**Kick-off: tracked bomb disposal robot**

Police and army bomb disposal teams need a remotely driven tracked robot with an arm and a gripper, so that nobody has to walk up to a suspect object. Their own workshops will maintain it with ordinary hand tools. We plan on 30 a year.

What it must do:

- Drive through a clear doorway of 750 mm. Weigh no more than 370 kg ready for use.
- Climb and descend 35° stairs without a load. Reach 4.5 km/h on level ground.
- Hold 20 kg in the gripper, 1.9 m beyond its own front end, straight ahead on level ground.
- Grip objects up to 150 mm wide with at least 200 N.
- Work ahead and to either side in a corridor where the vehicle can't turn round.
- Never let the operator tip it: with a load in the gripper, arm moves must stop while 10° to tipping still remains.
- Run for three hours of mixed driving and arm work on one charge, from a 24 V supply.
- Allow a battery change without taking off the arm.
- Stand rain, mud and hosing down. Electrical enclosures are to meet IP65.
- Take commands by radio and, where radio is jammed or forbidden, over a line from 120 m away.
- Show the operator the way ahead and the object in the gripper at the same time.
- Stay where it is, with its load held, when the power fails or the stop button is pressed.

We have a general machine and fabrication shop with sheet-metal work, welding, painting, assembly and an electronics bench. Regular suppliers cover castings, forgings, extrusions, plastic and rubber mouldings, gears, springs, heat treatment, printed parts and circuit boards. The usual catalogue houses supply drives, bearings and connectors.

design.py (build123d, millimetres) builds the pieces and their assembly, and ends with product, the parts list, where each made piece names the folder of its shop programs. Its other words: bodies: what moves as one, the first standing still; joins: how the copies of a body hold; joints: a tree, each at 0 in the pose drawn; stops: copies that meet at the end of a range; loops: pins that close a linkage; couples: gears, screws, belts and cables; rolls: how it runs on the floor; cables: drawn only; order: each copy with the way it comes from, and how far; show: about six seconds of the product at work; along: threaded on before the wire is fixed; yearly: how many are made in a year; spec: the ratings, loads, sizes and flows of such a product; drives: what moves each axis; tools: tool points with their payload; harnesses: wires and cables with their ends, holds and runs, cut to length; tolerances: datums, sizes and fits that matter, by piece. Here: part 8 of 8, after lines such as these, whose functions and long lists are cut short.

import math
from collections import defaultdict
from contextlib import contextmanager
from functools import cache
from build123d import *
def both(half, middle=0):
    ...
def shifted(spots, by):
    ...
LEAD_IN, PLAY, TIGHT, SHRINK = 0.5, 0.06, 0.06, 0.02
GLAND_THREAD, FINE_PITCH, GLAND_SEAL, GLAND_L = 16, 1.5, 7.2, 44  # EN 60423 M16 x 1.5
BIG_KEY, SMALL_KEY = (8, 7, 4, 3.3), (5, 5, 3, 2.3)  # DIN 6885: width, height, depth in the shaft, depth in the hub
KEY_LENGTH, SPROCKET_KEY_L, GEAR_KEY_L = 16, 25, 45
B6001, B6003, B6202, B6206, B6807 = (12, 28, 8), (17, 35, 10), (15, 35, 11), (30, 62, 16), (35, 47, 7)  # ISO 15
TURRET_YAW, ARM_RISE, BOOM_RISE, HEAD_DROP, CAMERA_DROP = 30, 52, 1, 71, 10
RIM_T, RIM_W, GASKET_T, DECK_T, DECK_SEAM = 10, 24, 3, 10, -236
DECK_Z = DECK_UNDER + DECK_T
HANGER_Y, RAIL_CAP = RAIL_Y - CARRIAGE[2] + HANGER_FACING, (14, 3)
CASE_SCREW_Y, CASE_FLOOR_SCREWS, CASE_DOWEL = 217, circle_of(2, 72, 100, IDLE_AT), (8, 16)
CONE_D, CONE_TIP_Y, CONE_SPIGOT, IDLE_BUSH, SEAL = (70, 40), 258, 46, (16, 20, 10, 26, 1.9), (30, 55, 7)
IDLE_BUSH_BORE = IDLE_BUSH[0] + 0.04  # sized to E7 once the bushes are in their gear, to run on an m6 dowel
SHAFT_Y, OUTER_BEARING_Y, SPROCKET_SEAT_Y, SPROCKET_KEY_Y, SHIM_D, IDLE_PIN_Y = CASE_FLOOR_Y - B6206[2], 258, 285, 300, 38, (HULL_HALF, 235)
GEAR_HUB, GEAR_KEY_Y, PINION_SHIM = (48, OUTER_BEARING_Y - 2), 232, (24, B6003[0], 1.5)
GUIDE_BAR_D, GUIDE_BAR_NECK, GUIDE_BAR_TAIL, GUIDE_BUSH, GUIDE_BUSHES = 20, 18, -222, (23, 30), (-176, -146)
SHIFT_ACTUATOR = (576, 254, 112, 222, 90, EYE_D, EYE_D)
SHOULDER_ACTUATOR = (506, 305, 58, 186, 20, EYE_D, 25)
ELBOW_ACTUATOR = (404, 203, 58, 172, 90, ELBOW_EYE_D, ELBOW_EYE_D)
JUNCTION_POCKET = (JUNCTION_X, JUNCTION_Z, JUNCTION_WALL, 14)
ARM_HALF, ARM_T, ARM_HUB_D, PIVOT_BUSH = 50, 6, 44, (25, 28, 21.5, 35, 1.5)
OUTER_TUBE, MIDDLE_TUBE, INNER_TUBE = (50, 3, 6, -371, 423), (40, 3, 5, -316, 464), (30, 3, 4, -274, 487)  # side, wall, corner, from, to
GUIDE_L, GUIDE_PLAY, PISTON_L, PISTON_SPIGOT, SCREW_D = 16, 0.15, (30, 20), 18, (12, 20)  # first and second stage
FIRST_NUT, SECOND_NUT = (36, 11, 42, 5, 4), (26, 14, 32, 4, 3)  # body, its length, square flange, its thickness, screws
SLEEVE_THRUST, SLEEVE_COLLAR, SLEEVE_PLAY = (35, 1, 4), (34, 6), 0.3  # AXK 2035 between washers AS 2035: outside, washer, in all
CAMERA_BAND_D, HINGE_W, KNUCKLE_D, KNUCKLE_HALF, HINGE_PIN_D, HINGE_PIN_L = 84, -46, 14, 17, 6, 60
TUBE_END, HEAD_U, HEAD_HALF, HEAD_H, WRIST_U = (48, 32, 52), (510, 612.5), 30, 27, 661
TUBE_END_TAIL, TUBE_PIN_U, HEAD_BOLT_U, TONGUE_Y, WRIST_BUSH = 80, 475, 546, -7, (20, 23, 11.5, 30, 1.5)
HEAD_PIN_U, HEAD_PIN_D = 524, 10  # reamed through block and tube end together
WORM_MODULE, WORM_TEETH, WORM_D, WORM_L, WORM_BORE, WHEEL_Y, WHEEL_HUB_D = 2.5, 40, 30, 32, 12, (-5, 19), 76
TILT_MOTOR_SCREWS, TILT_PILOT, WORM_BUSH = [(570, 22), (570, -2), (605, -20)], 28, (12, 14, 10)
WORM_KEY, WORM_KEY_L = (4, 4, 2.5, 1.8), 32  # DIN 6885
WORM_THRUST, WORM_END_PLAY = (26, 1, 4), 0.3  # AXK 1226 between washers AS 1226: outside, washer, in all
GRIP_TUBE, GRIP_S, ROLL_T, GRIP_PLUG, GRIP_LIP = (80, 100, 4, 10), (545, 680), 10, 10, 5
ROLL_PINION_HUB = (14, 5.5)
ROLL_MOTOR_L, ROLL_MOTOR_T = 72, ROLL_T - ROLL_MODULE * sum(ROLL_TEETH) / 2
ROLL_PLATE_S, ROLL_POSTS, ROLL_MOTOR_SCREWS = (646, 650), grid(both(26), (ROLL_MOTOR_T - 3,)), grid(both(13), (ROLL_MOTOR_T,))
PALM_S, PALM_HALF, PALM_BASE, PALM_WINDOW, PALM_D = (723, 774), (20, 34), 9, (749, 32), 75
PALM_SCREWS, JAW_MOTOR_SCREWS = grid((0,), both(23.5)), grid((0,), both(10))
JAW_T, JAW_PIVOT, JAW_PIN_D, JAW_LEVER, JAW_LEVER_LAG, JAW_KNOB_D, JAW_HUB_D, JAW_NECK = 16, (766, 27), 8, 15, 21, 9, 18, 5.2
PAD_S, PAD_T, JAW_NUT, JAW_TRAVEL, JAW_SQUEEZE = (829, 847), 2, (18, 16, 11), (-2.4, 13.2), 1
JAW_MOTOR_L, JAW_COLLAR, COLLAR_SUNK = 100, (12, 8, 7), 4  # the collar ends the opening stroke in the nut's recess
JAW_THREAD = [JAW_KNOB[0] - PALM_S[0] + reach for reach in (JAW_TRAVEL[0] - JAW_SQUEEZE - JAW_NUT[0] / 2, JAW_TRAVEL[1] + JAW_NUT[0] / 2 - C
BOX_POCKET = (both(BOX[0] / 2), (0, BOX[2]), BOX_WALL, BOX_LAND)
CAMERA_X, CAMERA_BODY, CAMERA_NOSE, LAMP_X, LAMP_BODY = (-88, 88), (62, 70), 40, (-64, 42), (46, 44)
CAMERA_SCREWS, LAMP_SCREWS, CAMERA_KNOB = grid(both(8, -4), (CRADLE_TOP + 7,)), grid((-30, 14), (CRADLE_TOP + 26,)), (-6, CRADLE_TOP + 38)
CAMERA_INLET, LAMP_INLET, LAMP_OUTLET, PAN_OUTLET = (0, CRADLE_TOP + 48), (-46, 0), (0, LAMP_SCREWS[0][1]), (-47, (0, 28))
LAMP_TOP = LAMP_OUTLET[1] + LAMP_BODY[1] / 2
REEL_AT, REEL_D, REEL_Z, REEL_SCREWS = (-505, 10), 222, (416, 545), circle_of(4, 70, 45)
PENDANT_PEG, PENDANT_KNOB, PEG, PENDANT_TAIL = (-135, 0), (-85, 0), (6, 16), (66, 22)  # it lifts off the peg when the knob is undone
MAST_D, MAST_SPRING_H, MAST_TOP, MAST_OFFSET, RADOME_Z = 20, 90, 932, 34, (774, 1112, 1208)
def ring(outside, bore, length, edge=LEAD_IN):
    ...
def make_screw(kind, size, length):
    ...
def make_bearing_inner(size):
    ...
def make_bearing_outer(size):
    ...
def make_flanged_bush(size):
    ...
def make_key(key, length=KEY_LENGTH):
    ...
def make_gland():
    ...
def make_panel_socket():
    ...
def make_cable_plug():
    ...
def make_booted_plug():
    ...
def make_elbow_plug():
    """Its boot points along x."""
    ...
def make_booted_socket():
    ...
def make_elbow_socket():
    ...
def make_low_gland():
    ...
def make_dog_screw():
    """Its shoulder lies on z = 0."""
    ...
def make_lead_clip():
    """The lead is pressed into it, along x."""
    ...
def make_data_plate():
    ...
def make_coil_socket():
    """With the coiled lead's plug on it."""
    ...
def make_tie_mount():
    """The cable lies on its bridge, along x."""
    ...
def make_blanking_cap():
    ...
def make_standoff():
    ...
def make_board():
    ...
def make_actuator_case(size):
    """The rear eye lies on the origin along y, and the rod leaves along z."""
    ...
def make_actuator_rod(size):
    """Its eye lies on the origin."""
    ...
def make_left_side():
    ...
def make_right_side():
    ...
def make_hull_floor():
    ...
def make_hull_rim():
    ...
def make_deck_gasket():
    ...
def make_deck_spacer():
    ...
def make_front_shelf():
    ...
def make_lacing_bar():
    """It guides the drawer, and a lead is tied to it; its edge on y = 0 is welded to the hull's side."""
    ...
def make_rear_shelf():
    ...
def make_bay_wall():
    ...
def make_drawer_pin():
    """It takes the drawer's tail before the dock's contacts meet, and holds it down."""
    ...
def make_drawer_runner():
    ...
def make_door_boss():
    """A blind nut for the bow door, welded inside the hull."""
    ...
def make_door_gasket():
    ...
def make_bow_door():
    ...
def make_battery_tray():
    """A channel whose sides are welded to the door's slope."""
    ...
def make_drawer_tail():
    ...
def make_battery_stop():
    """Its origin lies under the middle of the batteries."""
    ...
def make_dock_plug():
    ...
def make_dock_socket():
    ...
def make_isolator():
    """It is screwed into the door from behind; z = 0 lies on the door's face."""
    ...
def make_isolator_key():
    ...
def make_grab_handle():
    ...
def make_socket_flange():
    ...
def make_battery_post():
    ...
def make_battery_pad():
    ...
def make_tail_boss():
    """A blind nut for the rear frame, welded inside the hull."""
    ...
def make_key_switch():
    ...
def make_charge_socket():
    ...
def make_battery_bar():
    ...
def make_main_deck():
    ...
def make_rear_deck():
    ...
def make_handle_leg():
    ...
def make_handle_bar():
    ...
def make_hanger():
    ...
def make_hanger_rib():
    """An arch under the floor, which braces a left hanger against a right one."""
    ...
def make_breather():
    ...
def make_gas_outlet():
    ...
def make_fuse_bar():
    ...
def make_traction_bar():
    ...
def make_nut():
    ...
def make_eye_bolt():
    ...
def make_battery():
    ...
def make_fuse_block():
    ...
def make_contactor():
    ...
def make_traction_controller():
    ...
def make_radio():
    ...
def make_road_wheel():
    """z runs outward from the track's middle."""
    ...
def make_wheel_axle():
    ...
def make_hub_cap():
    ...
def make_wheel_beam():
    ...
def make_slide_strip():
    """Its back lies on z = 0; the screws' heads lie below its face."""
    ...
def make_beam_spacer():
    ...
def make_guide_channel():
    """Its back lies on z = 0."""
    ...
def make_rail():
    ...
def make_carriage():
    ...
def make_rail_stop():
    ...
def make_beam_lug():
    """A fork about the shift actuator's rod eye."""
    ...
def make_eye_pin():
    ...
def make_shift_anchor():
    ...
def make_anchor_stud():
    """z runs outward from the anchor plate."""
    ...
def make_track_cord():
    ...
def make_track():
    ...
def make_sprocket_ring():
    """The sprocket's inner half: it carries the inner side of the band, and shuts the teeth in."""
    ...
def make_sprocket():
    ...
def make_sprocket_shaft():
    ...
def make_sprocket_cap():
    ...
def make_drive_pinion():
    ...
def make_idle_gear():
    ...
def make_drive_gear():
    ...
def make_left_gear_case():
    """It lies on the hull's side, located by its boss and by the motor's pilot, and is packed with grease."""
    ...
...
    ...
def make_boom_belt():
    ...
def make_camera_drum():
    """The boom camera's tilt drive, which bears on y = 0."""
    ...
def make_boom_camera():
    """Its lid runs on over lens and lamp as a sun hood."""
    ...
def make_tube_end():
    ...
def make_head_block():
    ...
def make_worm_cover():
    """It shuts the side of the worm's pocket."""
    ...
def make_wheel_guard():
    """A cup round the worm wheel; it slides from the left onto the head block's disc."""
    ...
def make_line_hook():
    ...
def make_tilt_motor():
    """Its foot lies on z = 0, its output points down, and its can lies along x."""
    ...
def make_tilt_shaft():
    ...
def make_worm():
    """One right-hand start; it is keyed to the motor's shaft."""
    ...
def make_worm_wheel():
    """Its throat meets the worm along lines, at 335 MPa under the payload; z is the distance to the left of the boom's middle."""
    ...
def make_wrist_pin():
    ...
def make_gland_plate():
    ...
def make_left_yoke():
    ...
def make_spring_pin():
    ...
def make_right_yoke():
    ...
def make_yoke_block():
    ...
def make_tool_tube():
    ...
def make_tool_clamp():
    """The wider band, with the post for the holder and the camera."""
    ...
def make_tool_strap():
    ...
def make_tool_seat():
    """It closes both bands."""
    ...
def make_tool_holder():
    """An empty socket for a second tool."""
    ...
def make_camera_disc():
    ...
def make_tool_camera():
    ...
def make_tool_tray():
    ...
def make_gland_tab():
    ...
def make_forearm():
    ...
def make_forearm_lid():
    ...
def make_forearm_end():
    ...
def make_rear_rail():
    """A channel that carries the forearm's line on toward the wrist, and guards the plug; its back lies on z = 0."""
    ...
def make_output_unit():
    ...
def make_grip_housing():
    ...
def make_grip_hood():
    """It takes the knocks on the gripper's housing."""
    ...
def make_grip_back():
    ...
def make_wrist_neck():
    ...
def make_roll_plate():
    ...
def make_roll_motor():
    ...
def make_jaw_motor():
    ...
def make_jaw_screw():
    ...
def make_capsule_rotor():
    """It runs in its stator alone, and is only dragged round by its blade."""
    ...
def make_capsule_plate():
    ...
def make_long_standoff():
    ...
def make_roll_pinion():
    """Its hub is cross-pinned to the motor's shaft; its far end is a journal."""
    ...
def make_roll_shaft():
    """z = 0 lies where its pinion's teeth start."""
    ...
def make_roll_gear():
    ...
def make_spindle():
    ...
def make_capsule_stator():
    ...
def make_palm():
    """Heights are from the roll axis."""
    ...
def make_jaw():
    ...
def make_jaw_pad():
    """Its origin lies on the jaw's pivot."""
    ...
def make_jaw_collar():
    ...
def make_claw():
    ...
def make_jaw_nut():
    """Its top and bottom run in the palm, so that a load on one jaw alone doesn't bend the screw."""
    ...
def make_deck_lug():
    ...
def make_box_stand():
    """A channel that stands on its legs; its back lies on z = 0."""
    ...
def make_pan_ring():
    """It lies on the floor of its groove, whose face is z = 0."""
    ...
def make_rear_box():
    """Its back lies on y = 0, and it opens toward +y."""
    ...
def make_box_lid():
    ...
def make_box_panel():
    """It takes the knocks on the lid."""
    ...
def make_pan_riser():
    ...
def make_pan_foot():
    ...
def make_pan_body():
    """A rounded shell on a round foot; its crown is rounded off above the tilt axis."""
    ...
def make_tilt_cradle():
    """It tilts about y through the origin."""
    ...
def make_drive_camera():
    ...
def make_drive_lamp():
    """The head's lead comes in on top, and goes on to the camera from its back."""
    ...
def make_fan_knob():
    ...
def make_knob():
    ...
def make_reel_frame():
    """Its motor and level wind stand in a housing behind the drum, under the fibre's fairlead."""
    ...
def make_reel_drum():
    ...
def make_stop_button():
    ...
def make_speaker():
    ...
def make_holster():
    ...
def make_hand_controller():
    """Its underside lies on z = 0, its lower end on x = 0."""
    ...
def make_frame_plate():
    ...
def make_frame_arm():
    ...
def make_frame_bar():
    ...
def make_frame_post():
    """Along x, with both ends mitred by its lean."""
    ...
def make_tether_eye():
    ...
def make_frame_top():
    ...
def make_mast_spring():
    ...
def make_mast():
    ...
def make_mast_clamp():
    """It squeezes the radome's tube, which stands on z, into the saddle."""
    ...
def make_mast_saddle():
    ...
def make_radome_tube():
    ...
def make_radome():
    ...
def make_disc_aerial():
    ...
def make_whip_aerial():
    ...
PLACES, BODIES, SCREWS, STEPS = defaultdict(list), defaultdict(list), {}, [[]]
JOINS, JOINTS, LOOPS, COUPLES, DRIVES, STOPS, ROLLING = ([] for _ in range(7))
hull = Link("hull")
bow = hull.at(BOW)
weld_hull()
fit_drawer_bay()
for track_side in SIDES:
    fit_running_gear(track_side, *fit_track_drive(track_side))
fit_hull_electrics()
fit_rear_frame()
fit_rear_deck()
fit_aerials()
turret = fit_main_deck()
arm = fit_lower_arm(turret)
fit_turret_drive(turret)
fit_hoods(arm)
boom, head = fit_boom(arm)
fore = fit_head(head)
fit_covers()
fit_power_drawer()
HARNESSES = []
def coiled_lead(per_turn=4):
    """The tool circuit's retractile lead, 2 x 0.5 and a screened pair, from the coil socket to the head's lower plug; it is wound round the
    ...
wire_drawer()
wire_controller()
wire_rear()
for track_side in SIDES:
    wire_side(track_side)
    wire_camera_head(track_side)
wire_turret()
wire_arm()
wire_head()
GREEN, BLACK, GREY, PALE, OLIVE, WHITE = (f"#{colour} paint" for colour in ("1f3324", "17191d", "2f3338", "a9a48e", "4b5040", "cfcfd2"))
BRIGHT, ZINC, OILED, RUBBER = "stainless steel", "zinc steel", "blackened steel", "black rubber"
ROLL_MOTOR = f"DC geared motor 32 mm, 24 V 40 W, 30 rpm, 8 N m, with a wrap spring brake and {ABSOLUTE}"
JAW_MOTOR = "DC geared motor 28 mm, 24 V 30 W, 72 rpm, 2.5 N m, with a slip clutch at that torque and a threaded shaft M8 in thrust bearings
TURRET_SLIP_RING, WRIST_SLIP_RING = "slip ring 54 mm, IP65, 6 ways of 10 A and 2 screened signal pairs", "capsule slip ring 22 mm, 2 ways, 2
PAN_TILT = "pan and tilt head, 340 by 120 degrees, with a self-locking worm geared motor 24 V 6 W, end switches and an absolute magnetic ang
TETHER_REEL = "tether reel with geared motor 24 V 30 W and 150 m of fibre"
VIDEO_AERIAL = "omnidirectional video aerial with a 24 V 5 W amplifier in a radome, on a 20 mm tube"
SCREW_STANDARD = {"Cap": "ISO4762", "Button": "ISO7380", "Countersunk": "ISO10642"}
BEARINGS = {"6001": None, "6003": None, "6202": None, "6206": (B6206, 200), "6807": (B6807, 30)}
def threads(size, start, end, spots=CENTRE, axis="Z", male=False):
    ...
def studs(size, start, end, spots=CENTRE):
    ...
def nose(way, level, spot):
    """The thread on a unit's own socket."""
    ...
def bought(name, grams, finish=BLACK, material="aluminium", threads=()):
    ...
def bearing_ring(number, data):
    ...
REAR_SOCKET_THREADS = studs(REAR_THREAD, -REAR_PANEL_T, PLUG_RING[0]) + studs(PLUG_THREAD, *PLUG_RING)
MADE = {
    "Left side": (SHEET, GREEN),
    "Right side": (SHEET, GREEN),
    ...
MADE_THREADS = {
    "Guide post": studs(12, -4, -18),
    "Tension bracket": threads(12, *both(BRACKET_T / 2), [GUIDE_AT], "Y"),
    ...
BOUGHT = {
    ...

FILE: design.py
    "Roll motor": bought(ROLL_MOTOR, 360, "steel", "steel", threads(3, 0, -6, shifted(ROLL_MOTOR_SCREWS, (0, -ROLL_MOTOR_T)))),
    "Roll motor shaft": bought(ROLL_MOTOR, 14, "steel", "steel"),
    "Jaw motor": bought(JAW_MOTOR, 280, "steel", "steel", threads(3, 0, -6, JAW_MOTOR_SCREWS)),
    "Jaw screw": bought(JAW_MOTOR, 30, "steel", "steel", studs(8, *JAW_THREAD)),
    "Wrist slip ring": bought(WRIST_SLIP_RING, 20, "black plastic", "PC"),
    "Wrist slip ring rotor": bought(WRIST_SLIP_RING, 8, "black plastic", "PC"),
    "Pan foot": bought(PAN_TILT, 200),
    "Pan body": bought(PAN_TILT, 900, WHITE),
    "Tilt cradle": bought(PAN_TILT, 250, WHITE, threads=threads(4, *both(20), CAMERA_SCREWS, "Y")),
    "Drive camera": bought("sealed colour drive camera 24 V 4 W, balanced video", 850, threads=threads(5, *both(CAMERA_BODY[0] / 2), [*LAMP_SCREWS, CAMERA_KNOB], "Y")),
    "Drive lamp": bought("sealed halogen lamp 24 V 20 W, with supply and video looped through for a camera", 300, threads=nose("+Z", LAMP_TOP, LAMP_INLET) + nose("-X", LAMP_X[0], LAMP_OUTLET)),
    "Knob": bought("knurled knob 44 with stud M5 x 10", 25, "black plastic", "PA6", studs(5, 0, -10)),
    "Fan knob": bought("fan-shaped clamping knob with stud M5 x 10", 25, "black plastic", "PA6", studs(5, 0, -10)),
    "Reel frame": bought(TETHER_REEL, 2600, threads=threads(6, DECK_Z, DECK_Z + 16, REEL_SCREWS)),
    "Reel drum": bought(TETHER_REEL, 3400, "#d2491c plastic", "PVC"),
    "Stop button": bought("emergency stop button 22 mm, 1 NC, 24 V 3 A, IP67", 60, "red plastic", "PA6", studs(22, 0, -DECK_T)),
    "Speaker": bought("weatherproof ball speaker 8 ohm 5 W with microphone", 220, BLACK, threads=studs(GLAND_THREAD, 0, -DECK_T)),
    "Hand controller": bought("two-stick hand controller 24 V 2 W, RS-485, with a hold-to-run switch", 1500, GREY, threads=threads(5, 0, 12, [PENDANT_KNOB])),
    "Mast spring": bought("aerial spring mount M10", 380, BRIGHT, "stainless steel", studs(10, 0, -8) + studs(10, MAST_SPRING_H, MAST_SPRING_H + 16)),
    "Radome tube": bought(VIDEO_AERIAL, 260, "#5d7a62 paint"),
    "Radome": bought(VIDEO_AERIAL, 240, "#d3d1c8 plastic", "ASA"),
    "Disc aerial": bought("top-loaded aerial, 50 ohm, stud M10", 240, threads=studs(10, 0, -16)),
    "Whip aerial": bought("UHF whip aerial, 50 ohm, stud M10", 90, threads=studs(10, 0, -16)),
    **{f"Bearing {number} {half}": bearing_ring(number, data) for number, data in BEARINGS.items() for half in ("inner", "outer")},
    **{name: {"bought": f"{SCREW_STANDARD[kind]} M{size}x{length}", "finish": BRIGHT} for name, (kind, size, length) in SCREWS.items()},
}


def made(name, material, finish):
    return {"folder": name.lower().replace(" ", "_"), "material": material, "finish": finish, **({"threads": MADE_THREADS[name]} if name in MADE_THREADS else {})}


def placed(name, piece):
    return [place * piece for place in PLACES[name]]


if __name__ == "__main__":
    assembly = Compound(children=[
        *placed("Left side", make_left_side()),  # Left side
        *placed("Right side", make_right_side()),  # Right side
        *placed("Hull floor", make_hull_floor()),  # Hull floor
        *placed("Hull rim", make_hull_rim()),  # Hull rim
        *placed("Deck gasket", make_deck_gasket()),  # Deck gasket
        *placed("Deck spacer", make_deck_spacer()),  # Deck spacer
        *placed("Battery pad", make_battery_pad()),  # Battery pad
        *placed("Tail boss", make_tail_boss()),  # Tail boss
        *placed("Front shelf", make_front_shelf()),  # Front shelf
        *placed("Lacing bar", make_lacing_bar()),  # Lacing bar
        *placed("Rear shelf", make_rear_shelf()),  # Rear shelf
        *placed("Battery tray", make_battery_tray()),  # Battery tray
        *placed("Bow door", make_bow_door()),  # Bow door
        *placed("Door gasket", make_door_gasket()),  # Door gasket
        *placed("Door boss", make_door_boss()),  # Door boss
        *placed("Bay wall", make_bay_wall()),  # Bay wall
        *placed("Drawer tail", make_drawer_tail()),  # Drawer tail
        *placed("Drawer pin", make_drawer_pin()),  # Drawer pin
        *placed("Drawer runner", make_drawer_runner()),  # Drawer runner
        *placed("Battery stop", make_battery_stop()),  # Battery stop
        *placed("Socket flange", make_socket_flange()),  # Socket flange
        *placed("Battery post", make_battery_post()),  # Battery post
        *placed("Battery bar", make_battery_bar()),  # Battery bar
        *placed("Fuse bar", make_fuse_bar()),  # Fuse bar
        *placed("Traction bar", make_traction_bar()),  # Traction bar
        *placed("Main deck", make_main_deck()),  # Main deck
        *placed("Rear deck", make_rear_deck()),  # Rear deck
        *placed("Handle leg", make_handle_leg()),  # Handle leg
        *placed("Handle bar", make_handle_bar()),  # Handle bar
        *placed("Hanger", make_hanger()),  # Hanger
        *placed("Hanger rib", make_hanger_rib()),  # Hanger rib
        *placed("Road wheel", make_road_wheel()),  # Road wheel
        *placed("Wheel axle", make_wheel_axle()),  # Wheel axle
        *placed("Hub cap", make_hub_cap()),  # Hub cap
        *placed("Wheel beam", make_wheel_beam()),  # Wheel beam
        *placed("Slide strip", make_slide_strip()),  # Slide strip
        *placed("Beam spacer", make_beam_spacer()),  # Beam spacer
        *placed("Guide channel", make_guide_channel()),  # Guide channel
        *placed("Rail stop", make_rail_stop()),  # Rail stop
        *placed("Beam lug", make_beam_lug()),  # Beam lug
        *placed("Eye pin", make_eye_pin()),  # Eye pin
        *placed("Shift anchor", make_shift_anchor()),  # Shift anchor
        *placed("Anchor stud", make_anchor_stud()),  # Anchor stud
        *placed("Track", make_track()),  # Track
        *placed("Sprocket", make_sprocket()),  # Sprocket
        *placed("Sprocket ring", make_sprocket_ring()),  # Sprocket ring
        *placed("Sprocket shaft", make_sprocket_shaft()),  # Sprocket shaft
        *placed("Sprocket cap", make_sprocket_cap()),  # Sprocket cap
        *placed("Drive pinion", make_drive_pinion()),  # Drive pinion
        *placed("Idle gear", make_idle_gear()),  # Idle gear
        *placed("Drive gear", make_drive_gear()),  # Drive gear
        *placed("Left gear case", make_left_gear_case()),  # Left gear case
        *placed("Right gear case", make_right_gear_case()),  # Right gear case
        *placed("Left case cover", make_left_case_cover()),  # Left case cover
        *placed("Right case cover", make_right_case_cover()),  # Right case cover
        *placed("Motor cone", make_motor_cone()),  # Motor cone
        *placed("Tension bracket", make_tension_bracket()),  # Tension bracket
        *placed("Bracket rib", make_bracket_rib()),  # Bracket rib
        *placed("Guide post", make_guide_post()),  # Guide post
        *placed("Guide washer", make_guide_washer()),  # Guide washer
        *placed("Idler arm", make_idler_arm()),  # Idler arm
        *placed("Idler hub", make_idler_hub()),  # Idler hub
        *placed("Guide bar", make_guide_bar()),  # Guide bar
        *placed("Spring pot", make_spring_pot()),  # Spring pot
        *placed("Pot plug", make_pot_plug()),  # Pot plug
        *placed("Pot cap", make_pot_cap()),  # Pot cap
        *placed("Plunger", make_plunger()),  # Plunger
        *placed("Pot foot", make_pot_foot()),  # Pot foot
        *placed("Ring gear", make_ring_gear()),  # Ring gear
        *placed("Turret hub", make_turret_hub()),  # Turret hub
        *placed("Turret table", make_turret_table()),  # Turret table
        *placed("Hub lid", make_hub_lid()),  # Hub lid
        *placed("Drum flange", make_drum_flange()),  # Drum flange
        *placed("Drum skirt", make_drum_skirt()),  # Drum skirt
        *placed("Left cheek", make_left_cheek()),  # Left cheek
        *placed("Right cheek", make_right_cheek()),  # Right cheek
        *placed("Pedestal web", make_pedestal_web()),  # Pedestal web
        *placed("Lift lug", make_lift_lug()),  # Lift lug
        *placed("Junction cover", make_junction_cover()),  # Junction cover
        *placed("Sensor cover", make_sensor_cover()),  # Sensor cover
        *placed("Turret pinion", make_turret_pinion()),  # Turret pinion
        *placed("Sensor pinion", make_sensor_pinion()),  # Sensor pinion
        *placed("Arm side", make_arm_side()),  # Arm side
        *placed("Arm web", make_arm_web()),  # Arm web
        *placed("Arm gusset", make_arm_gusset()),  # Arm gusset
        *placed("Arm brow", make_arm_brow()),  # Arm brow
        *placed("Arm hub", make_arm_hub()),  # Arm hub
        *placed("Rear bulkhead", make_rear_bulkhead()),  # Rear bulkhead
        *placed("Middle bulkhead", make_middle_bulkhead()),  # Middle bulkhead
        *placed("Hood frame", make_hood_frame()),  # Hood frame
        *placed("Front bulkhead", make_front_bulkhead()),  # Front bulkhead
        *placed("Tall hood", make_tall_hood()),  # Tall hood
        *placed("Low hood", make_low_hood()),  # Low hood
        *placed("Port strip", make_port_strip()),  # Port strip
        *placed("Pivot pin", make_pivot_pin()),  # Pivot pin
        *placed("Pivot cap", make_pivot_cap()),  # Pivot cap
        *placed("Cross shaft", make_cross_shaft()),  # Cross shaft
        *placed("Inner sleeve", make_inner_sleeve()),  # Inner sleeve
        *placed("Outer sleeve", make_outer_sleeve()),  # Outer sleeve
        *placed("Tail sleeve", make_tail_sleeve()),  # Tail sleeve
        *placed("Cradle bar", make_cradle_bar()),  # Cradle bar
        *placed("Saddle", make_saddle()),  # Saddle
        *placed("Saddle cap", make_saddle_cap()),  # Saddle cap
        *placed("Camera clamp", make_camera_clamp()),  # Camera clamp
        *placed("Camera saddle", make_camera_saddle()),  # Camera saddle
        *placed("Camera plate", make_camera_plate()),  # Camera plate
        *placed("Plug bracket", make_plug_bracket()),  # Plug bracket
        *placed("Outer tube", make_outer_tube()),  # Outer tube
        *placed("Middle tube", make_middle_tube()),  # Middle tube
        *placed("Inner tube", make_inner_tube()),  # Inner tube
        *placed("Large guide", make_large_guide()),  # Large guide
        *placed("Small guide", make_small_guide()),  # Small guide
        *placed("Guide peg", make_guide_peg()),  # Guide peg
        *placed("Middle piston", make_middle_piston()),  # Middle piston
        *placed("Inner piston", make_inner_piston()),  # Inner piston
        *placed("Thrust housing", make_thrust_housing()),  # Thrust housing
        *placed("Drive plate", make_drive_plate()),  # Drive plate
        *placed("Belt cover", make_belt_cover()),  # Belt cover
        *placed("Spacer 20", make_motor_spacer()),  # Spacer 20
        *placed("Tube end", make_tube_end()),  # Tube end
        *placed("Head block", make_head_block()),  # Head block
        *placed("Worm", make_worm()),  # Worm
        *placed("Worm wheel", make_worm_wheel()),  # Worm wheel
        *placed("Wrist pin", make_wrist_pin()),  # Wrist pin
        *placed("Gland plate", make_gland_plate()),  # Gland plate
        *placed("Worm cover", make_worm_cover()),  # Worm cover
        *placed("Wheel guard", make_wheel_guard()),  # Wheel guard
        *placed("Left yoke", make_left_yoke()),  # Left yoke
        *placed("Right yoke", make_right_yoke()),  # Right yoke
        *placed("Yoke block", make_yoke_block()),  # Yoke block
        *placed("Tool tube", make_tool_tube()),  # Tool tube
        *placed("Tool clamp", make_tool_clamp()),  # Tool clamp
        *placed("Tool strap", make_tool_strap()),  # Tool strap
        *placed("Tool seat", make_tool_seat()),  # Tool seat
        *placed("Tool holder", make_tool_holder()),  # Tool holder
        *placed("Camera disc", make_camera_disc()),  # Camera disc
        *placed("Tool tray", make_tool_tray()),  # Tool tray
        *placed("Gland tab", make_gland_tab()),  # Gland tab
        *placed("Forearm", make_forearm()),  # Forearm
        *placed("Forearm lid", make_forearm_lid()),  # Forearm lid
        *placed("Forearm end", make_forearm_end()),  # Forearm end
        *placed("Rear rail", make_rear_rail()),  # Rear rail
        *placed("Grip housing", make_grip_housing()),  # Grip housing
        *placed("Grip hood", make_grip_hood()),  # Grip hood
        *placed("Grip back", make_grip_back()),  # Grip back
        *placed("Wrist neck", make_wrist_neck()),  # Wrist neck
        *placed("Roll plate", make_roll_plate()),  # Roll plate
        *placed("Capsule plate", make_capsule_plate()),  # Capsule plate
        *placed("Roll pinion", make_roll_pinion()),  # Roll pinion
        *placed("Roll gear", make_roll_gear()),  # Roll gear
        *placed("Spindle", make_spindle()),  # Spindle
        *placed("Palm", make_palm()),  # Palm
        *placed("Jaw", make_jaw()),  # Jaw
        *placed("Jaw pad", make_jaw_pad()),  # Jaw pad
        *placed("Jaw nut", make_jaw_nut()),  # Jaw nut
        *placed("Jaw collar", make_jaw_collar()),  # Jaw collar
        *placed("Claw", make_claw()),  # Claw
        *placed("Deck lug", make_deck_lug()),  # Deck lug
        *placed("Box stand", make_box_stand()),  # Box stand
        *placed("Rear box", make_rear_box()),  # Rear box
        *placed("Box lid", make_box_lid()),  # Box lid
        *placed("Box panel", make_box_panel()),  # Box panel
        *placed("Data plate", make_data_plate()),  # Data plate
        *placed("Holster", make_holster()),  # Holster
        *placed("Pan riser", make_pan_riser()),  # Pan riser
        *placed("Tether eye", make_tether_eye()),  # Tether eye
        *placed("Frame plate", make_frame_plate()),  # Frame plate
        *placed("Frame arm", make_frame_arm()),  # Frame arm
        *placed("Frame bar", make_frame_bar()),  # Frame bar
        *placed("Frame post", make_frame_post()),  # Frame post
        *placed("Frame top", make_frame_top()),  # Frame top
        *placed("Mast", make_mast()),  # Mast
        *placed("Mast clamp", make_mast_clamp()),  # Mast clamp
        *placed("Mast saddle", make_mast_saddle()),  # Mast saddle
        *placed("Control board", make_board()),  # Control board
        *placed("Motor board", make_board()),  # Motor board
        *placed("Light motor board", make_board()),  # Light motor board
        *placed("Battery", make_battery()),  # Battery
        *placed("Fuse block", make_fuse_block()),  # Fuse block
        *placed("Contactor", make_contactor()),  # Contactor
        *placed("Dock plug", make_dock_plug()),  # Dock plug
        *placed("Dock socket", make_dock_socket()),  # Dock socket
        *placed("Isolator", make_isolator()),  # Isolator
        *placed("Isolator key", make_isolator_key()),  # Isolator key
        *placed("Grab handle", make_grab_handle()),  # Grab handle
        *placed("Traction controller", make_traction_controller()),  # Traction controller
        *placed("Radio", make_radio()),  # Radio
        *placed("Traction motor", make_traction_motor()),  # Traction motor
        *placed("Traction motor shaft", make_traction_shaft()),  # Traction motor shaft
        *placed("Shift actuator", make_actuator_case(SHIFT_ACTUATOR)),  # Shift actuator
        *placed("Shift actuator rod", make_actuator_rod(SHIFT_ACTUATOR)),  # Shift actuator rod
        *placed("Track cord", make_track_cord()),  # Track cord
        *placed("Gas spring", make_gas_spring()),  # Gas spring
        *placed("Gas spring rod", make_gas_spring_rod()),  # Gas spring rod
        *placed("Shoulder actuator", make_actuator_case(SHOULDER_ACTUATOR)),  # Shoulder actuator
        *placed("Shoulder actuator rod", make_actuator_rod(SHOULDER_ACTUATOR)),  # Shoulder actuator rod
        *placed("Elbow actuator", make_actuator_case(ELBOW_ACTUATOR)),  # Elbow actuator
        *placed("Elbow actuator rod", make_actuator_rod(ELBOW_ACTUATOR)),  # Elbow actuator rod
        *placed("Rail", make_rail()),  # Rail
        *placed("Carriage", make_carriage()),  # Carriage
        *placed("Rail cap", ring(RAIL_CAP[0] + SHRINK, 0, RAIL_CAP[1], 0.3)),  # Rail cap
        *placed("Shaft seal", ring(SEAL[1], SEAL[0], SEAL[2])),  # Shaft seal
        *placed("Shim ring", ring(SHIM_D, B6206[0], OUTER_BEARING_Y - GEAR_HUB[1], 0)),  # Shim ring
        *placed("Pinion shim", ring(*PINION_SHIM, 0)),  # Pinion shim
        *placed("Key 8x7x25", make_key(BIG_KEY, SPROCKET_KEY_L)),  # Key 8x7x25
        *placed("Set screw M4x8", make_set_screw()),  # Set screw M4x8
        *placed("Dog point screw", make_dog_screw()),  # Dog point screw
        *placed("Key switch", make_key_switch()),  # Key switch
        *placed("Charging socket", make_charge_socket()),  # Charging socket
        *placed("Breather", make_breather()),  # Breather
        *placed("Gas outlet", make_gas_outlet()),  # Gas outlet
        *placed("Box O-ring", make_cord_ring(BOX_POCKET)),  # Box O-ring
        *placed("Pan O-ring", make_pan_ring()),  # Pan O-ring
        *placed("Junction O-ring", make_cord_ring(JUNCTION_POCKET)),  # Junction O-ring
        *placed("Thrust bearing washer", ring(WORM_THRUST[0], WORM_BORE + 0.1, WORM_THRUST[1], 0)),  # Thrust bearing washer
        *placed("Thrust bearing cage", ring(WORM_THRUST[0], WORM_BORE + 0.05, WORM_THRUST[2] - WORM_THRUST[1], 0)),  # Thrust bearing cage
        *placed("Key 8x7", make_key(BIG_KEY, GEAR_KEY_L)),  # Key 8x7
        *placed("Key 5x5", make_key(SMALL_KEY)),  # Key 5x5
        *placed("Key 4x4", make_key(WORM_KEY, WORM_KEY_L)),  # Key 4x4
        *placed("Bush 12", ring(WORM_BUSH[1], WORM_BUSH[0], WORM_BUSH[2], 0.3)),  # Bush 12
        *placed("Bush 16", make_flanged_bush((IDLE_BUSH_BORE, *IDLE_BUSH[1:]))),  # Bush 16
        *placed("Bush 20", make_flanged_bush(WRIST_BUSH)),  # Bush 20
        *placed("Bush 25", make_flanged_bush(PIVOT_BUSH)),  # Bush 25
        *placed("Guide bush", ring(GUIDE_BUSH[0], GUIDE_BAR_D + PLAY, GUIDE_BUSH[1], 0.3)),  # Guide bush
        *placed("Dowel 3x14", ring(3, 0, ROLL_PINION_HUB[0], 0.3)),  # Dowel 3x14
        *placed("Dowel 3x12", ring(3, 0, JAW_COLLAR[0], 0.3)),  # Dowel 3x12
        *placed("Dowel 8x16", ring(CASE_DOWEL[0], 0, CASE_DOWEL[1])),  # Dowel 8x16
        *placed("Dowel 6x16", ring(PEG[0], 0, PEG[1])),  # Dowel 6x16
        *placed("Spring pin 8x24", make_spring_pin()),  # Spring pin 8x24
        *placed("Dowel 6x60", ring(HINGE_PIN_D, 0, HINGE_PIN_L)),  # Dowel 6x60
        *placed("Dowel 8x40", ring(JAW_PIN_D, 0, 2 * PALM_HALF[0])),  # Dowel 8x40
        *placed("Dowel 10x60", ring(HEAD_PIN_D, 0, 2 * HEAD_HALF)),  # Dowel 10x60
        *placed("Dowel 16x35", ring(IDLE_BUSH[0], 0, IDLE_PIN_Y[1] - IDLE_PIN_Y[0])),  # Dowel 16x35
        *placed("Washer M6", ring(18, 6.4, 1.6, 0)),  # Washer M6
        *placed("Nut M6", make_nut()),  # Nut M6
        *placed("Standoff", make_standoff()),  # Standoff
        *placed("Standoff M4", make_long_standoff()),  # Standoff M4
        *placed("Cable gland", make_gland()),  # Cable gland
        *placed("Low gland", make_low_gland()),  # Low gland
        *placed("Panel socket", make_panel_socket()),  # Panel socket
        *placed("Cable plug", make_cable_plug()),  # Cable plug
        *placed("Booted plug", make_booted_plug()),  # Booted plug
        *placed("Elbow plug", make_elbow_plug()),  # Elbow plug
        *placed("Booted socket", make_booted_socket()),  # Booted socket
        *placed("Elbow socket", make_elbow_socket()),  # Elbow socket
        *placed("Coil socket", make_coil_socket()),  # Coil socket
        *placed("Tie mount", make_tie_mount()),  # Tie mount
        *placed("Lead clip", make_lead_clip()),  # Lead clip
        *placed("Blanking cap", make_blanking_cap()),  # Blanking cap
        *placed("Socket panel", make_socket_panel()),  # Socket panel
        *placed("Clamp lever", make_clamp_lever()),  # Clamp lever
        *placed("Dowel 8x30", ring(8, 0, INNER_TUBE[0])),  # Dowel 8x30
        *placed("Line hook", make_line_hook()),  # Line hook
        *placed("Eye bolt", make_eye_bolt()),  # Eye bolt
        *placed("Slewing ring outer", make_slew_outer()),  # Slewing ring outer
        *placed("Slewing ring inner", make_slew_inner()),  # Slewing ring inner
        *placed("Slip ring stator", make_slip_ring_stator()),  # Slip ring stator
        *placed("Slip ring rotor", make_slip_ring_rotor()),  # Slip ring rotor
        *placed("Turret motor", make_turret_motor()),  # Turret motor
        *placed("Turret motor shaft", make_turret_motor_shaft()),  # Turret motor shaft
        *placed("Turret sensor", make_turret_sensor()),  # Turret sensor
        *placed("Turret sensor shaft", make_sensor_shaft()),  # Turret sensor shaft
        *placed("Line reel", make_line_reel()),  # Line reel
        *placed("Telescope motor", make_boom_motor()),  # Telescope motor
        *placed("Telescope motor shaft", make_boom_motor_shaft()),  # Telescope motor shaft
        *placed("Telescope screw", make_telescope_screw()),  # Telescope screw
        *placed("Telescope sleeve", make_telescope_sleeve()),  # Telescope sleeve
        *placed("Telescope nut", make_flange_nut(SECOND_NUT, SCREW_D[1])),  # Telescope nut
        *placed("First stage nut", make_flange_nut(FIRST_NUT, SCREW_D[0])),  # First stage nut
        *placed("Sleeve bearing washer", ring(SLEEVE_THRUST[0], SCREW_D[1] + 0.1, SLEEVE_THRUST[1], 0)),  # Sleeve bearing washer
        *placed("Sleeve bearing cage", ring(SLEEVE_THRUST[0], SCREW_D[1] + 0.05, SLEEVE_THRUST[2] - SLEEVE_THRUST[1], 0)),  # Sleeve bearing cage
        *placed("Pulley", make_pulley()),  # Pulley
        *placed("Toothed belt", make_boom_belt()),  # Toothed belt
        *placed("Boom camera", make_boom_camera()),  # Boom camera
        *placed("Camera drum", make_camera_drum()),  # Camera drum
        *placed("Tilt motor", make_tilt_motor()),  # Tilt motor
        *placed("Tilt motor shaft", make_tilt_shaft()),  # Tilt motor shaft
        *placed("Tool camera", make_tool_camera()),  # Tool camera
        *placed("Tool output unit", make_output_unit()),  # Tool output unit
        *placed("Roll motor", make_roll_motor()),  # Roll motor
        *placed("Roll motor shaft", make_roll_shaft()),  # Roll motor shaft
        *placed("Jaw motor", make_jaw_motor()),  # Jaw motor
        *placed("Jaw screw", make_jaw_screw()),  # Jaw screw
        *placed("Wrist slip ring", make_capsule_stator()),  # Wrist slip ring
        *placed("Wrist slip ring rotor", make_capsule_rotor()),  # Wrist slip ring rotor
        *placed("Pan foot", make_pan_foot()),  # Pan foot
        *placed("Pan body", make_pan_body()),  # Pan body
        *placed("Tilt cradle", make_tilt_cradle()),  # Tilt cradle
        *placed("Drive camera", make_drive_camera()),  # Drive camera
        *placed("Drive lamp", make_drive_lamp()),  # Drive lamp
        *placed("Knob", make_knob()),  # Knob
        *placed("Fan knob", make_fan_knob()),  # Fan knob
        *placed("Reel frame", make_reel_frame()),  # Reel frame
        *placed("Reel drum", make_reel_drum()),  # Reel drum
        *placed("Stop button", make_stop_button()),  # Stop button
        *placed("Speaker", make_speaker()),  # Speaker

        *placed("Hand controller", make_hand_controller()),  # Hand controller
        *placed("Mast spring", make_mast_spring()),  # Mast spring
        *placed("Radome tube", make_radome_tube()),  # Radome tube
        *placed("Radome", make_radome()),  # Radome
        *placed("Disc aerial", make_disc_aerial()),  # Disc aerial
        *placed("Whip aerial", make_whip_aerial()),  # Whip aerial
        *placed("Bearing 6001 inner", make_bearing_inner(B6001)),  # Bearing 6001 inner
        *placed("Bearing 6001 outer", make_bearing_outer(B6001)),  # Bearing 6001 outer
        *placed("Bearing 6003 inner", make_bearing_inner(B6003)),  # Bearing 6003 inner
        *placed("Bearing 6003 outer", make_bearing_outer(B6003)),  # Bearing 6003 outer
        *placed("Bearing 6202 inner", make_bearing_inner(B6202)),  # Bearing 6202 inner
        *placed("Bearing 6202 outer", make_bearing_outer(B6202)),  # Bearing 6202 outer
        *placed("Bearing 6206 inner", make_bearing_inner(B6206)),  # Bearing 6206 inner
        *placed("Bearing 6206 outer", make_bearing_outer(B6206)),  # Bearing 6206 outer
        *placed("Bearing 6807 inner", make_bearing_inner(B6807)),  # Bearing 6807 inner
        *placed("Bearing 6807 outer", make_bearing_outer(B6807)),  # Bearing 6807 outer
        *placed("Button screw M4x6", make_screw("Button", 4, 6)),  # Button screw M4x6
        *placed("Button screw M4x8", make_screw("Button", 4, 8)),  # Button screw M4x8
        *placed("Button screw M4x10", make_screw("Button", 4, 10)),  # Button screw M4x10
        *placed("Button screw M4x12", make_screw("Button", 4, 12)),  # Button screw M4x12
        *placed("Button screw M4x20", make_screw("Button", 4, 20)),  # Button screw M4x20
        *placed("Button screw M5x8", make_screw("Button", 5, 8)),  # Button screw M5x8
        *placed("Button screw M5x10", make_screw("Button", 5, 10)),  # Button screw M5x10
        *placed("Button screw M5x20", make_screw("Button", 5, 20)),  # Button screw M5x20
        *placed("Button screw M6x16", make_screw("Button", 6, 16)),  # Button screw M6x16
        *placed("Button screw M6x20", make_screw("Button", 6, 20)),  # Button screw M6x20
        *placed("Button screw M6x25", make_screw("Button", 6, 25)),  # Button screw M6x25
        *placed("Button screw M8x16", make_screw("Button", 8, 16)),  # Button screw M8x16
        *placed("Button screw M8x20", make_screw("Button", 8, 20)),  # Button screw M8x20
        *placed("Button screw M8x25", make_screw("Button", 8, 25)),  # Button screw M8x25
        *placed("Button screw M8x30", make_screw("Button", 8, 30)),  # Button screw M8x30
        *placed("Button screw M8x45", make_screw("Button", 8, 45)),  # Button screw M8x45
        *placed("Cap screw M3x6", make_screw("Cap", 3, 6)),  # Cap screw M3x6
        *placed("Cap screw M3x8", make_screw("Cap", 3, 8)),  # Cap screw M3x8
        *placed("Cap screw M3x12", make_screw("Cap", 3, 12)),  # Cap screw M3x12
        *placed("Cap screw M4x12", make_screw("Cap", 4, 12)),  # Cap screw M4x12
        *placed("Cap screw M4x16", make_screw("Cap", 4, 16)),  # Cap screw M4x16
        *placed("Cap screw M4x25", make_screw("Cap", 4, 25)),  # Cap screw M4x25
        *placed("Cap screw M5x10", make_screw("Cap", 5, 10)),  # Cap screw M5x10
        *placed("Cap screw M5x12", make_screw("Cap", 5, 12)),  # Cap screw M5x12
        *placed("Cap screw M5x16", make_screw("Cap", 5, 16)),  # Cap screw M5x16
        *placed("Cap screw M5x20", make_screw("Cap", 5, 20)),  # Cap screw M5x20
        *placed("Cap screw M5x25", make_screw("Cap", 5, 25)),  # Cap screw M5x25
        *placed("Cap screw M5x30", make_screw("Cap", 5, 30)),  # Cap screw M5x30
        *placed("Cap screw M5x55", make_screw("Cap", 5, 55)),  # Cap screw M5x55
        *placed("Cap screw M5x75", make_screw("Cap", 5, 75)),  # Cap screw M5x75
        *placed("Cap screw M6x12", make_screw("Cap", 6, 12)),  # Cap screw M6x12
        *placed("Cap screw M6x16", make_screw("Cap", 6, 16)),  # Cap screw M6x16
        *placed("Cap screw M6x20", make_screw("Cap", 6, 20)),  # Cap screw M6x20
        *placed("Cap screw M6x25", make_screw("Cap", 6, 25)),  # Cap screw M6x25
        *placed("Cap screw M6x35", make_screw("Cap", 6, 35)),  # Cap screw M6x35
        *placed("Cap screw M6x40", make_screw("Cap", 6, 40)),  # Cap screw M6x40
        *placed("Cap screw M6x80", make_screw("Cap", 6, 80)),  # Cap screw M6x80
        *placed("Cap screw M8x20", make_screw("Cap", 8, 20)),  # Cap screw M8x20
        *placed("Cap screw M8x25", make_screw("Cap", 8, 25)),  # Cap screw M8x25
        *placed("Cap screw M8x30", make_screw("Cap", 8, 30)),  # Cap screw M8x30
        *placed("Cap screw M8x40", make_screw("Cap", 8, 40)),  # Cap screw M8x40
        *placed("Cap screw M8x55", make_screw("Cap", 8, 55)),  # Cap screw M8x55
        *placed("Countersunk screw M3x10", make_screw("Countersunk", 3, 10)),  # Countersunk screw M3x10
        *placed("Countersunk screw M4x8", make_screw("Countersunk", 4, 8)),  # Countersunk screw M4x8
        *placed("Countersunk screw M4x10", make_screw("Countersunk", 4, 10)),  # Countersunk screw M4x10
        *placed("Countersunk screw M4x12", make_screw("Countersunk", 4, 12)),  # Countersunk screw M4x12
        *placed("Countersunk screw M4x16", make_screw("Countersunk", 4, 16)),  # Countersunk screw M4x16
        *placed("Countersunk screw M4x20", make_screw("Countersunk", 4, 20)),  # Countersunk screw M4x20
        *placed("Countersunk screw M6x16", make_screw("Countersunk", 6, 16)),  # Countersunk screw M6x16
        *placed("Countersunk screw M6x20", make_screw("Countersunk", 6, 20)),  # Countersunk screw M6x20
        *placed("Countersunk screw M6x50", make_screw("Countersunk", 6, 50)),  # Countersunk screw M6x50
        *placed("Countersunk screw M8x20", make_screw("Countersunk", 8, 20)),  # Countersunk screw M8x20
        *placed("Countersunk screw M8x60", make_screw("Countersunk", 8, 60)),  # Countersunk screw M8x60
        *placed("Countersunk screw M10x30", make_screw("Countersunk", 10, 30)),  # Countersunk screw M10x30
    ])

product = {
    "name": "Tracked bomb disposal robot",
    "yearly": 30,
    "pieces": {**{name: made(name, *entry) for name, entry in MADE.items()}, **BOUGHT},
    "bodies": dict(BODIES),
    "joins": JOINS,
    "joints": JOINTS,
    "loops": LOOPS,
    "couples": COUPLES,
    "stops": STOPS,
    "drives": DRIVES,
    "rolls": {"along": [1, 0, 0], "wheels": ROLLING},
    # From its inclinometer and the axes' positions the control board stops any move that, with 20 kg in the jaws, leaves less than 10 degrees to tipping.
    "tools": [{"on": "Palm-1", "at": fore.spot(sum(PAD_S) / 2, 0, ROLL_T), "payload_kg": 20}],
    # Supply: two 12 V 80 Ah batteries in series, with the isolator in their minus lead, feed three rails through the drawer's dock. All four breakers are reset by hand.
    #   VTRACK 24 V, breaker 100 A, contactor pole 1: traction controller; both track motors, their brakes and Hall encoders.
    #     Phases carry 50 A without end and 90 A in turns and on stairs, where the speed is low; the controller draws 90 A at most.
    #   VMOT 24 V, breaker 18 A, contactor pole 2: by the bus (2 x AWG16 throughout) to six boards, each with three bridges that have their own fuse, current signal and position input:
    #     10 A each: hull (both shift actuators), turret (shoulder, line reel, turret motor), arm 1 (both elbows, telescope);
    #     8, 3 and 2 A: arm 2 (tilt, roll, jaws) and the rear boxes (reel, pan, tilt).
    #     Tool ports, 1.5 A, off until commanded: the socket panels (turret) and the tool outputs (arm 2, coiled lead).
    #     Each board limits each bridge to its motor's current, and the control board slows the axes together so that their sum stays under 16 A.
    #   +24V, breaker 7.5 A, key switch, 5.4 A with all lamps on. Fuses: 4 A for each of the three bus branches, 2 A for each camera with its lamp,
    #     1 A each for radio and stop circuit, 0.5 A for the hand controller and for each board's 5 V converter, 0.1 A for each board's position sensors.
    #   Charging socket, breaker 20 A: straight to the batteries, so that a drawer is also charged out of the robot.
    # The stop button lies in the contactor's coil circuit and the traction enable: it cuts VTRACK, VMOT and the tool ports, and all brakes fall in.
    # Video and RS-485 run balanced, each in a screened twisted pair; the traction controller has an RS-485 line of its own.
    "harnesses": HARNESSES,
    "cables": [coiled_lead()],
    "tolerances": {"together": [["Left gear case", "Left case cover"], ["Right gear case", "Right case cover"], ["Middle tube", "Large guide"], ["Inner tube", "Small guide"]]},
    "order": STEPS[0],
    "show": [
        {"move": {"roll": 400, "turret": -TURRET_YAW, "right camera pan": -120, "left camera pan": 120, "right camera tilt": -10, "left camera tilt": -10, "right shift": -3, "left shift": -3}, "seconds": 1.4},
        {"move": {"shoulder": -25, "boom pitch": 10, "telescope": 400, "head tilt": 8, "jaws": 10, "gripper roll": 90, "boom camera tilt": -50,
                  "right camera pan": 5, "left camera pan": -5, "right camera tilt": -20, "left camera tilt": -20}, "seconds": 1.6},
        {"move": {"jaws": -2}, "seconds": 0.6},
        {"move": {"shoulder": 15, "boom pitch": 5, "telescope": 650, "head tilt": 50, "gripper roll": 0, "right camera tilt": 30, "left camera tilt": 30}, "seconds": 1.3},
        {"move": {"roll": 100, "turret": 20, "telescope": 100, "right shift": 2, "left shift": 2}, "seconds": 1.3},
    ],
    "spec": {"grams": 330000, "volts": 24, "run_hours": 3},
}
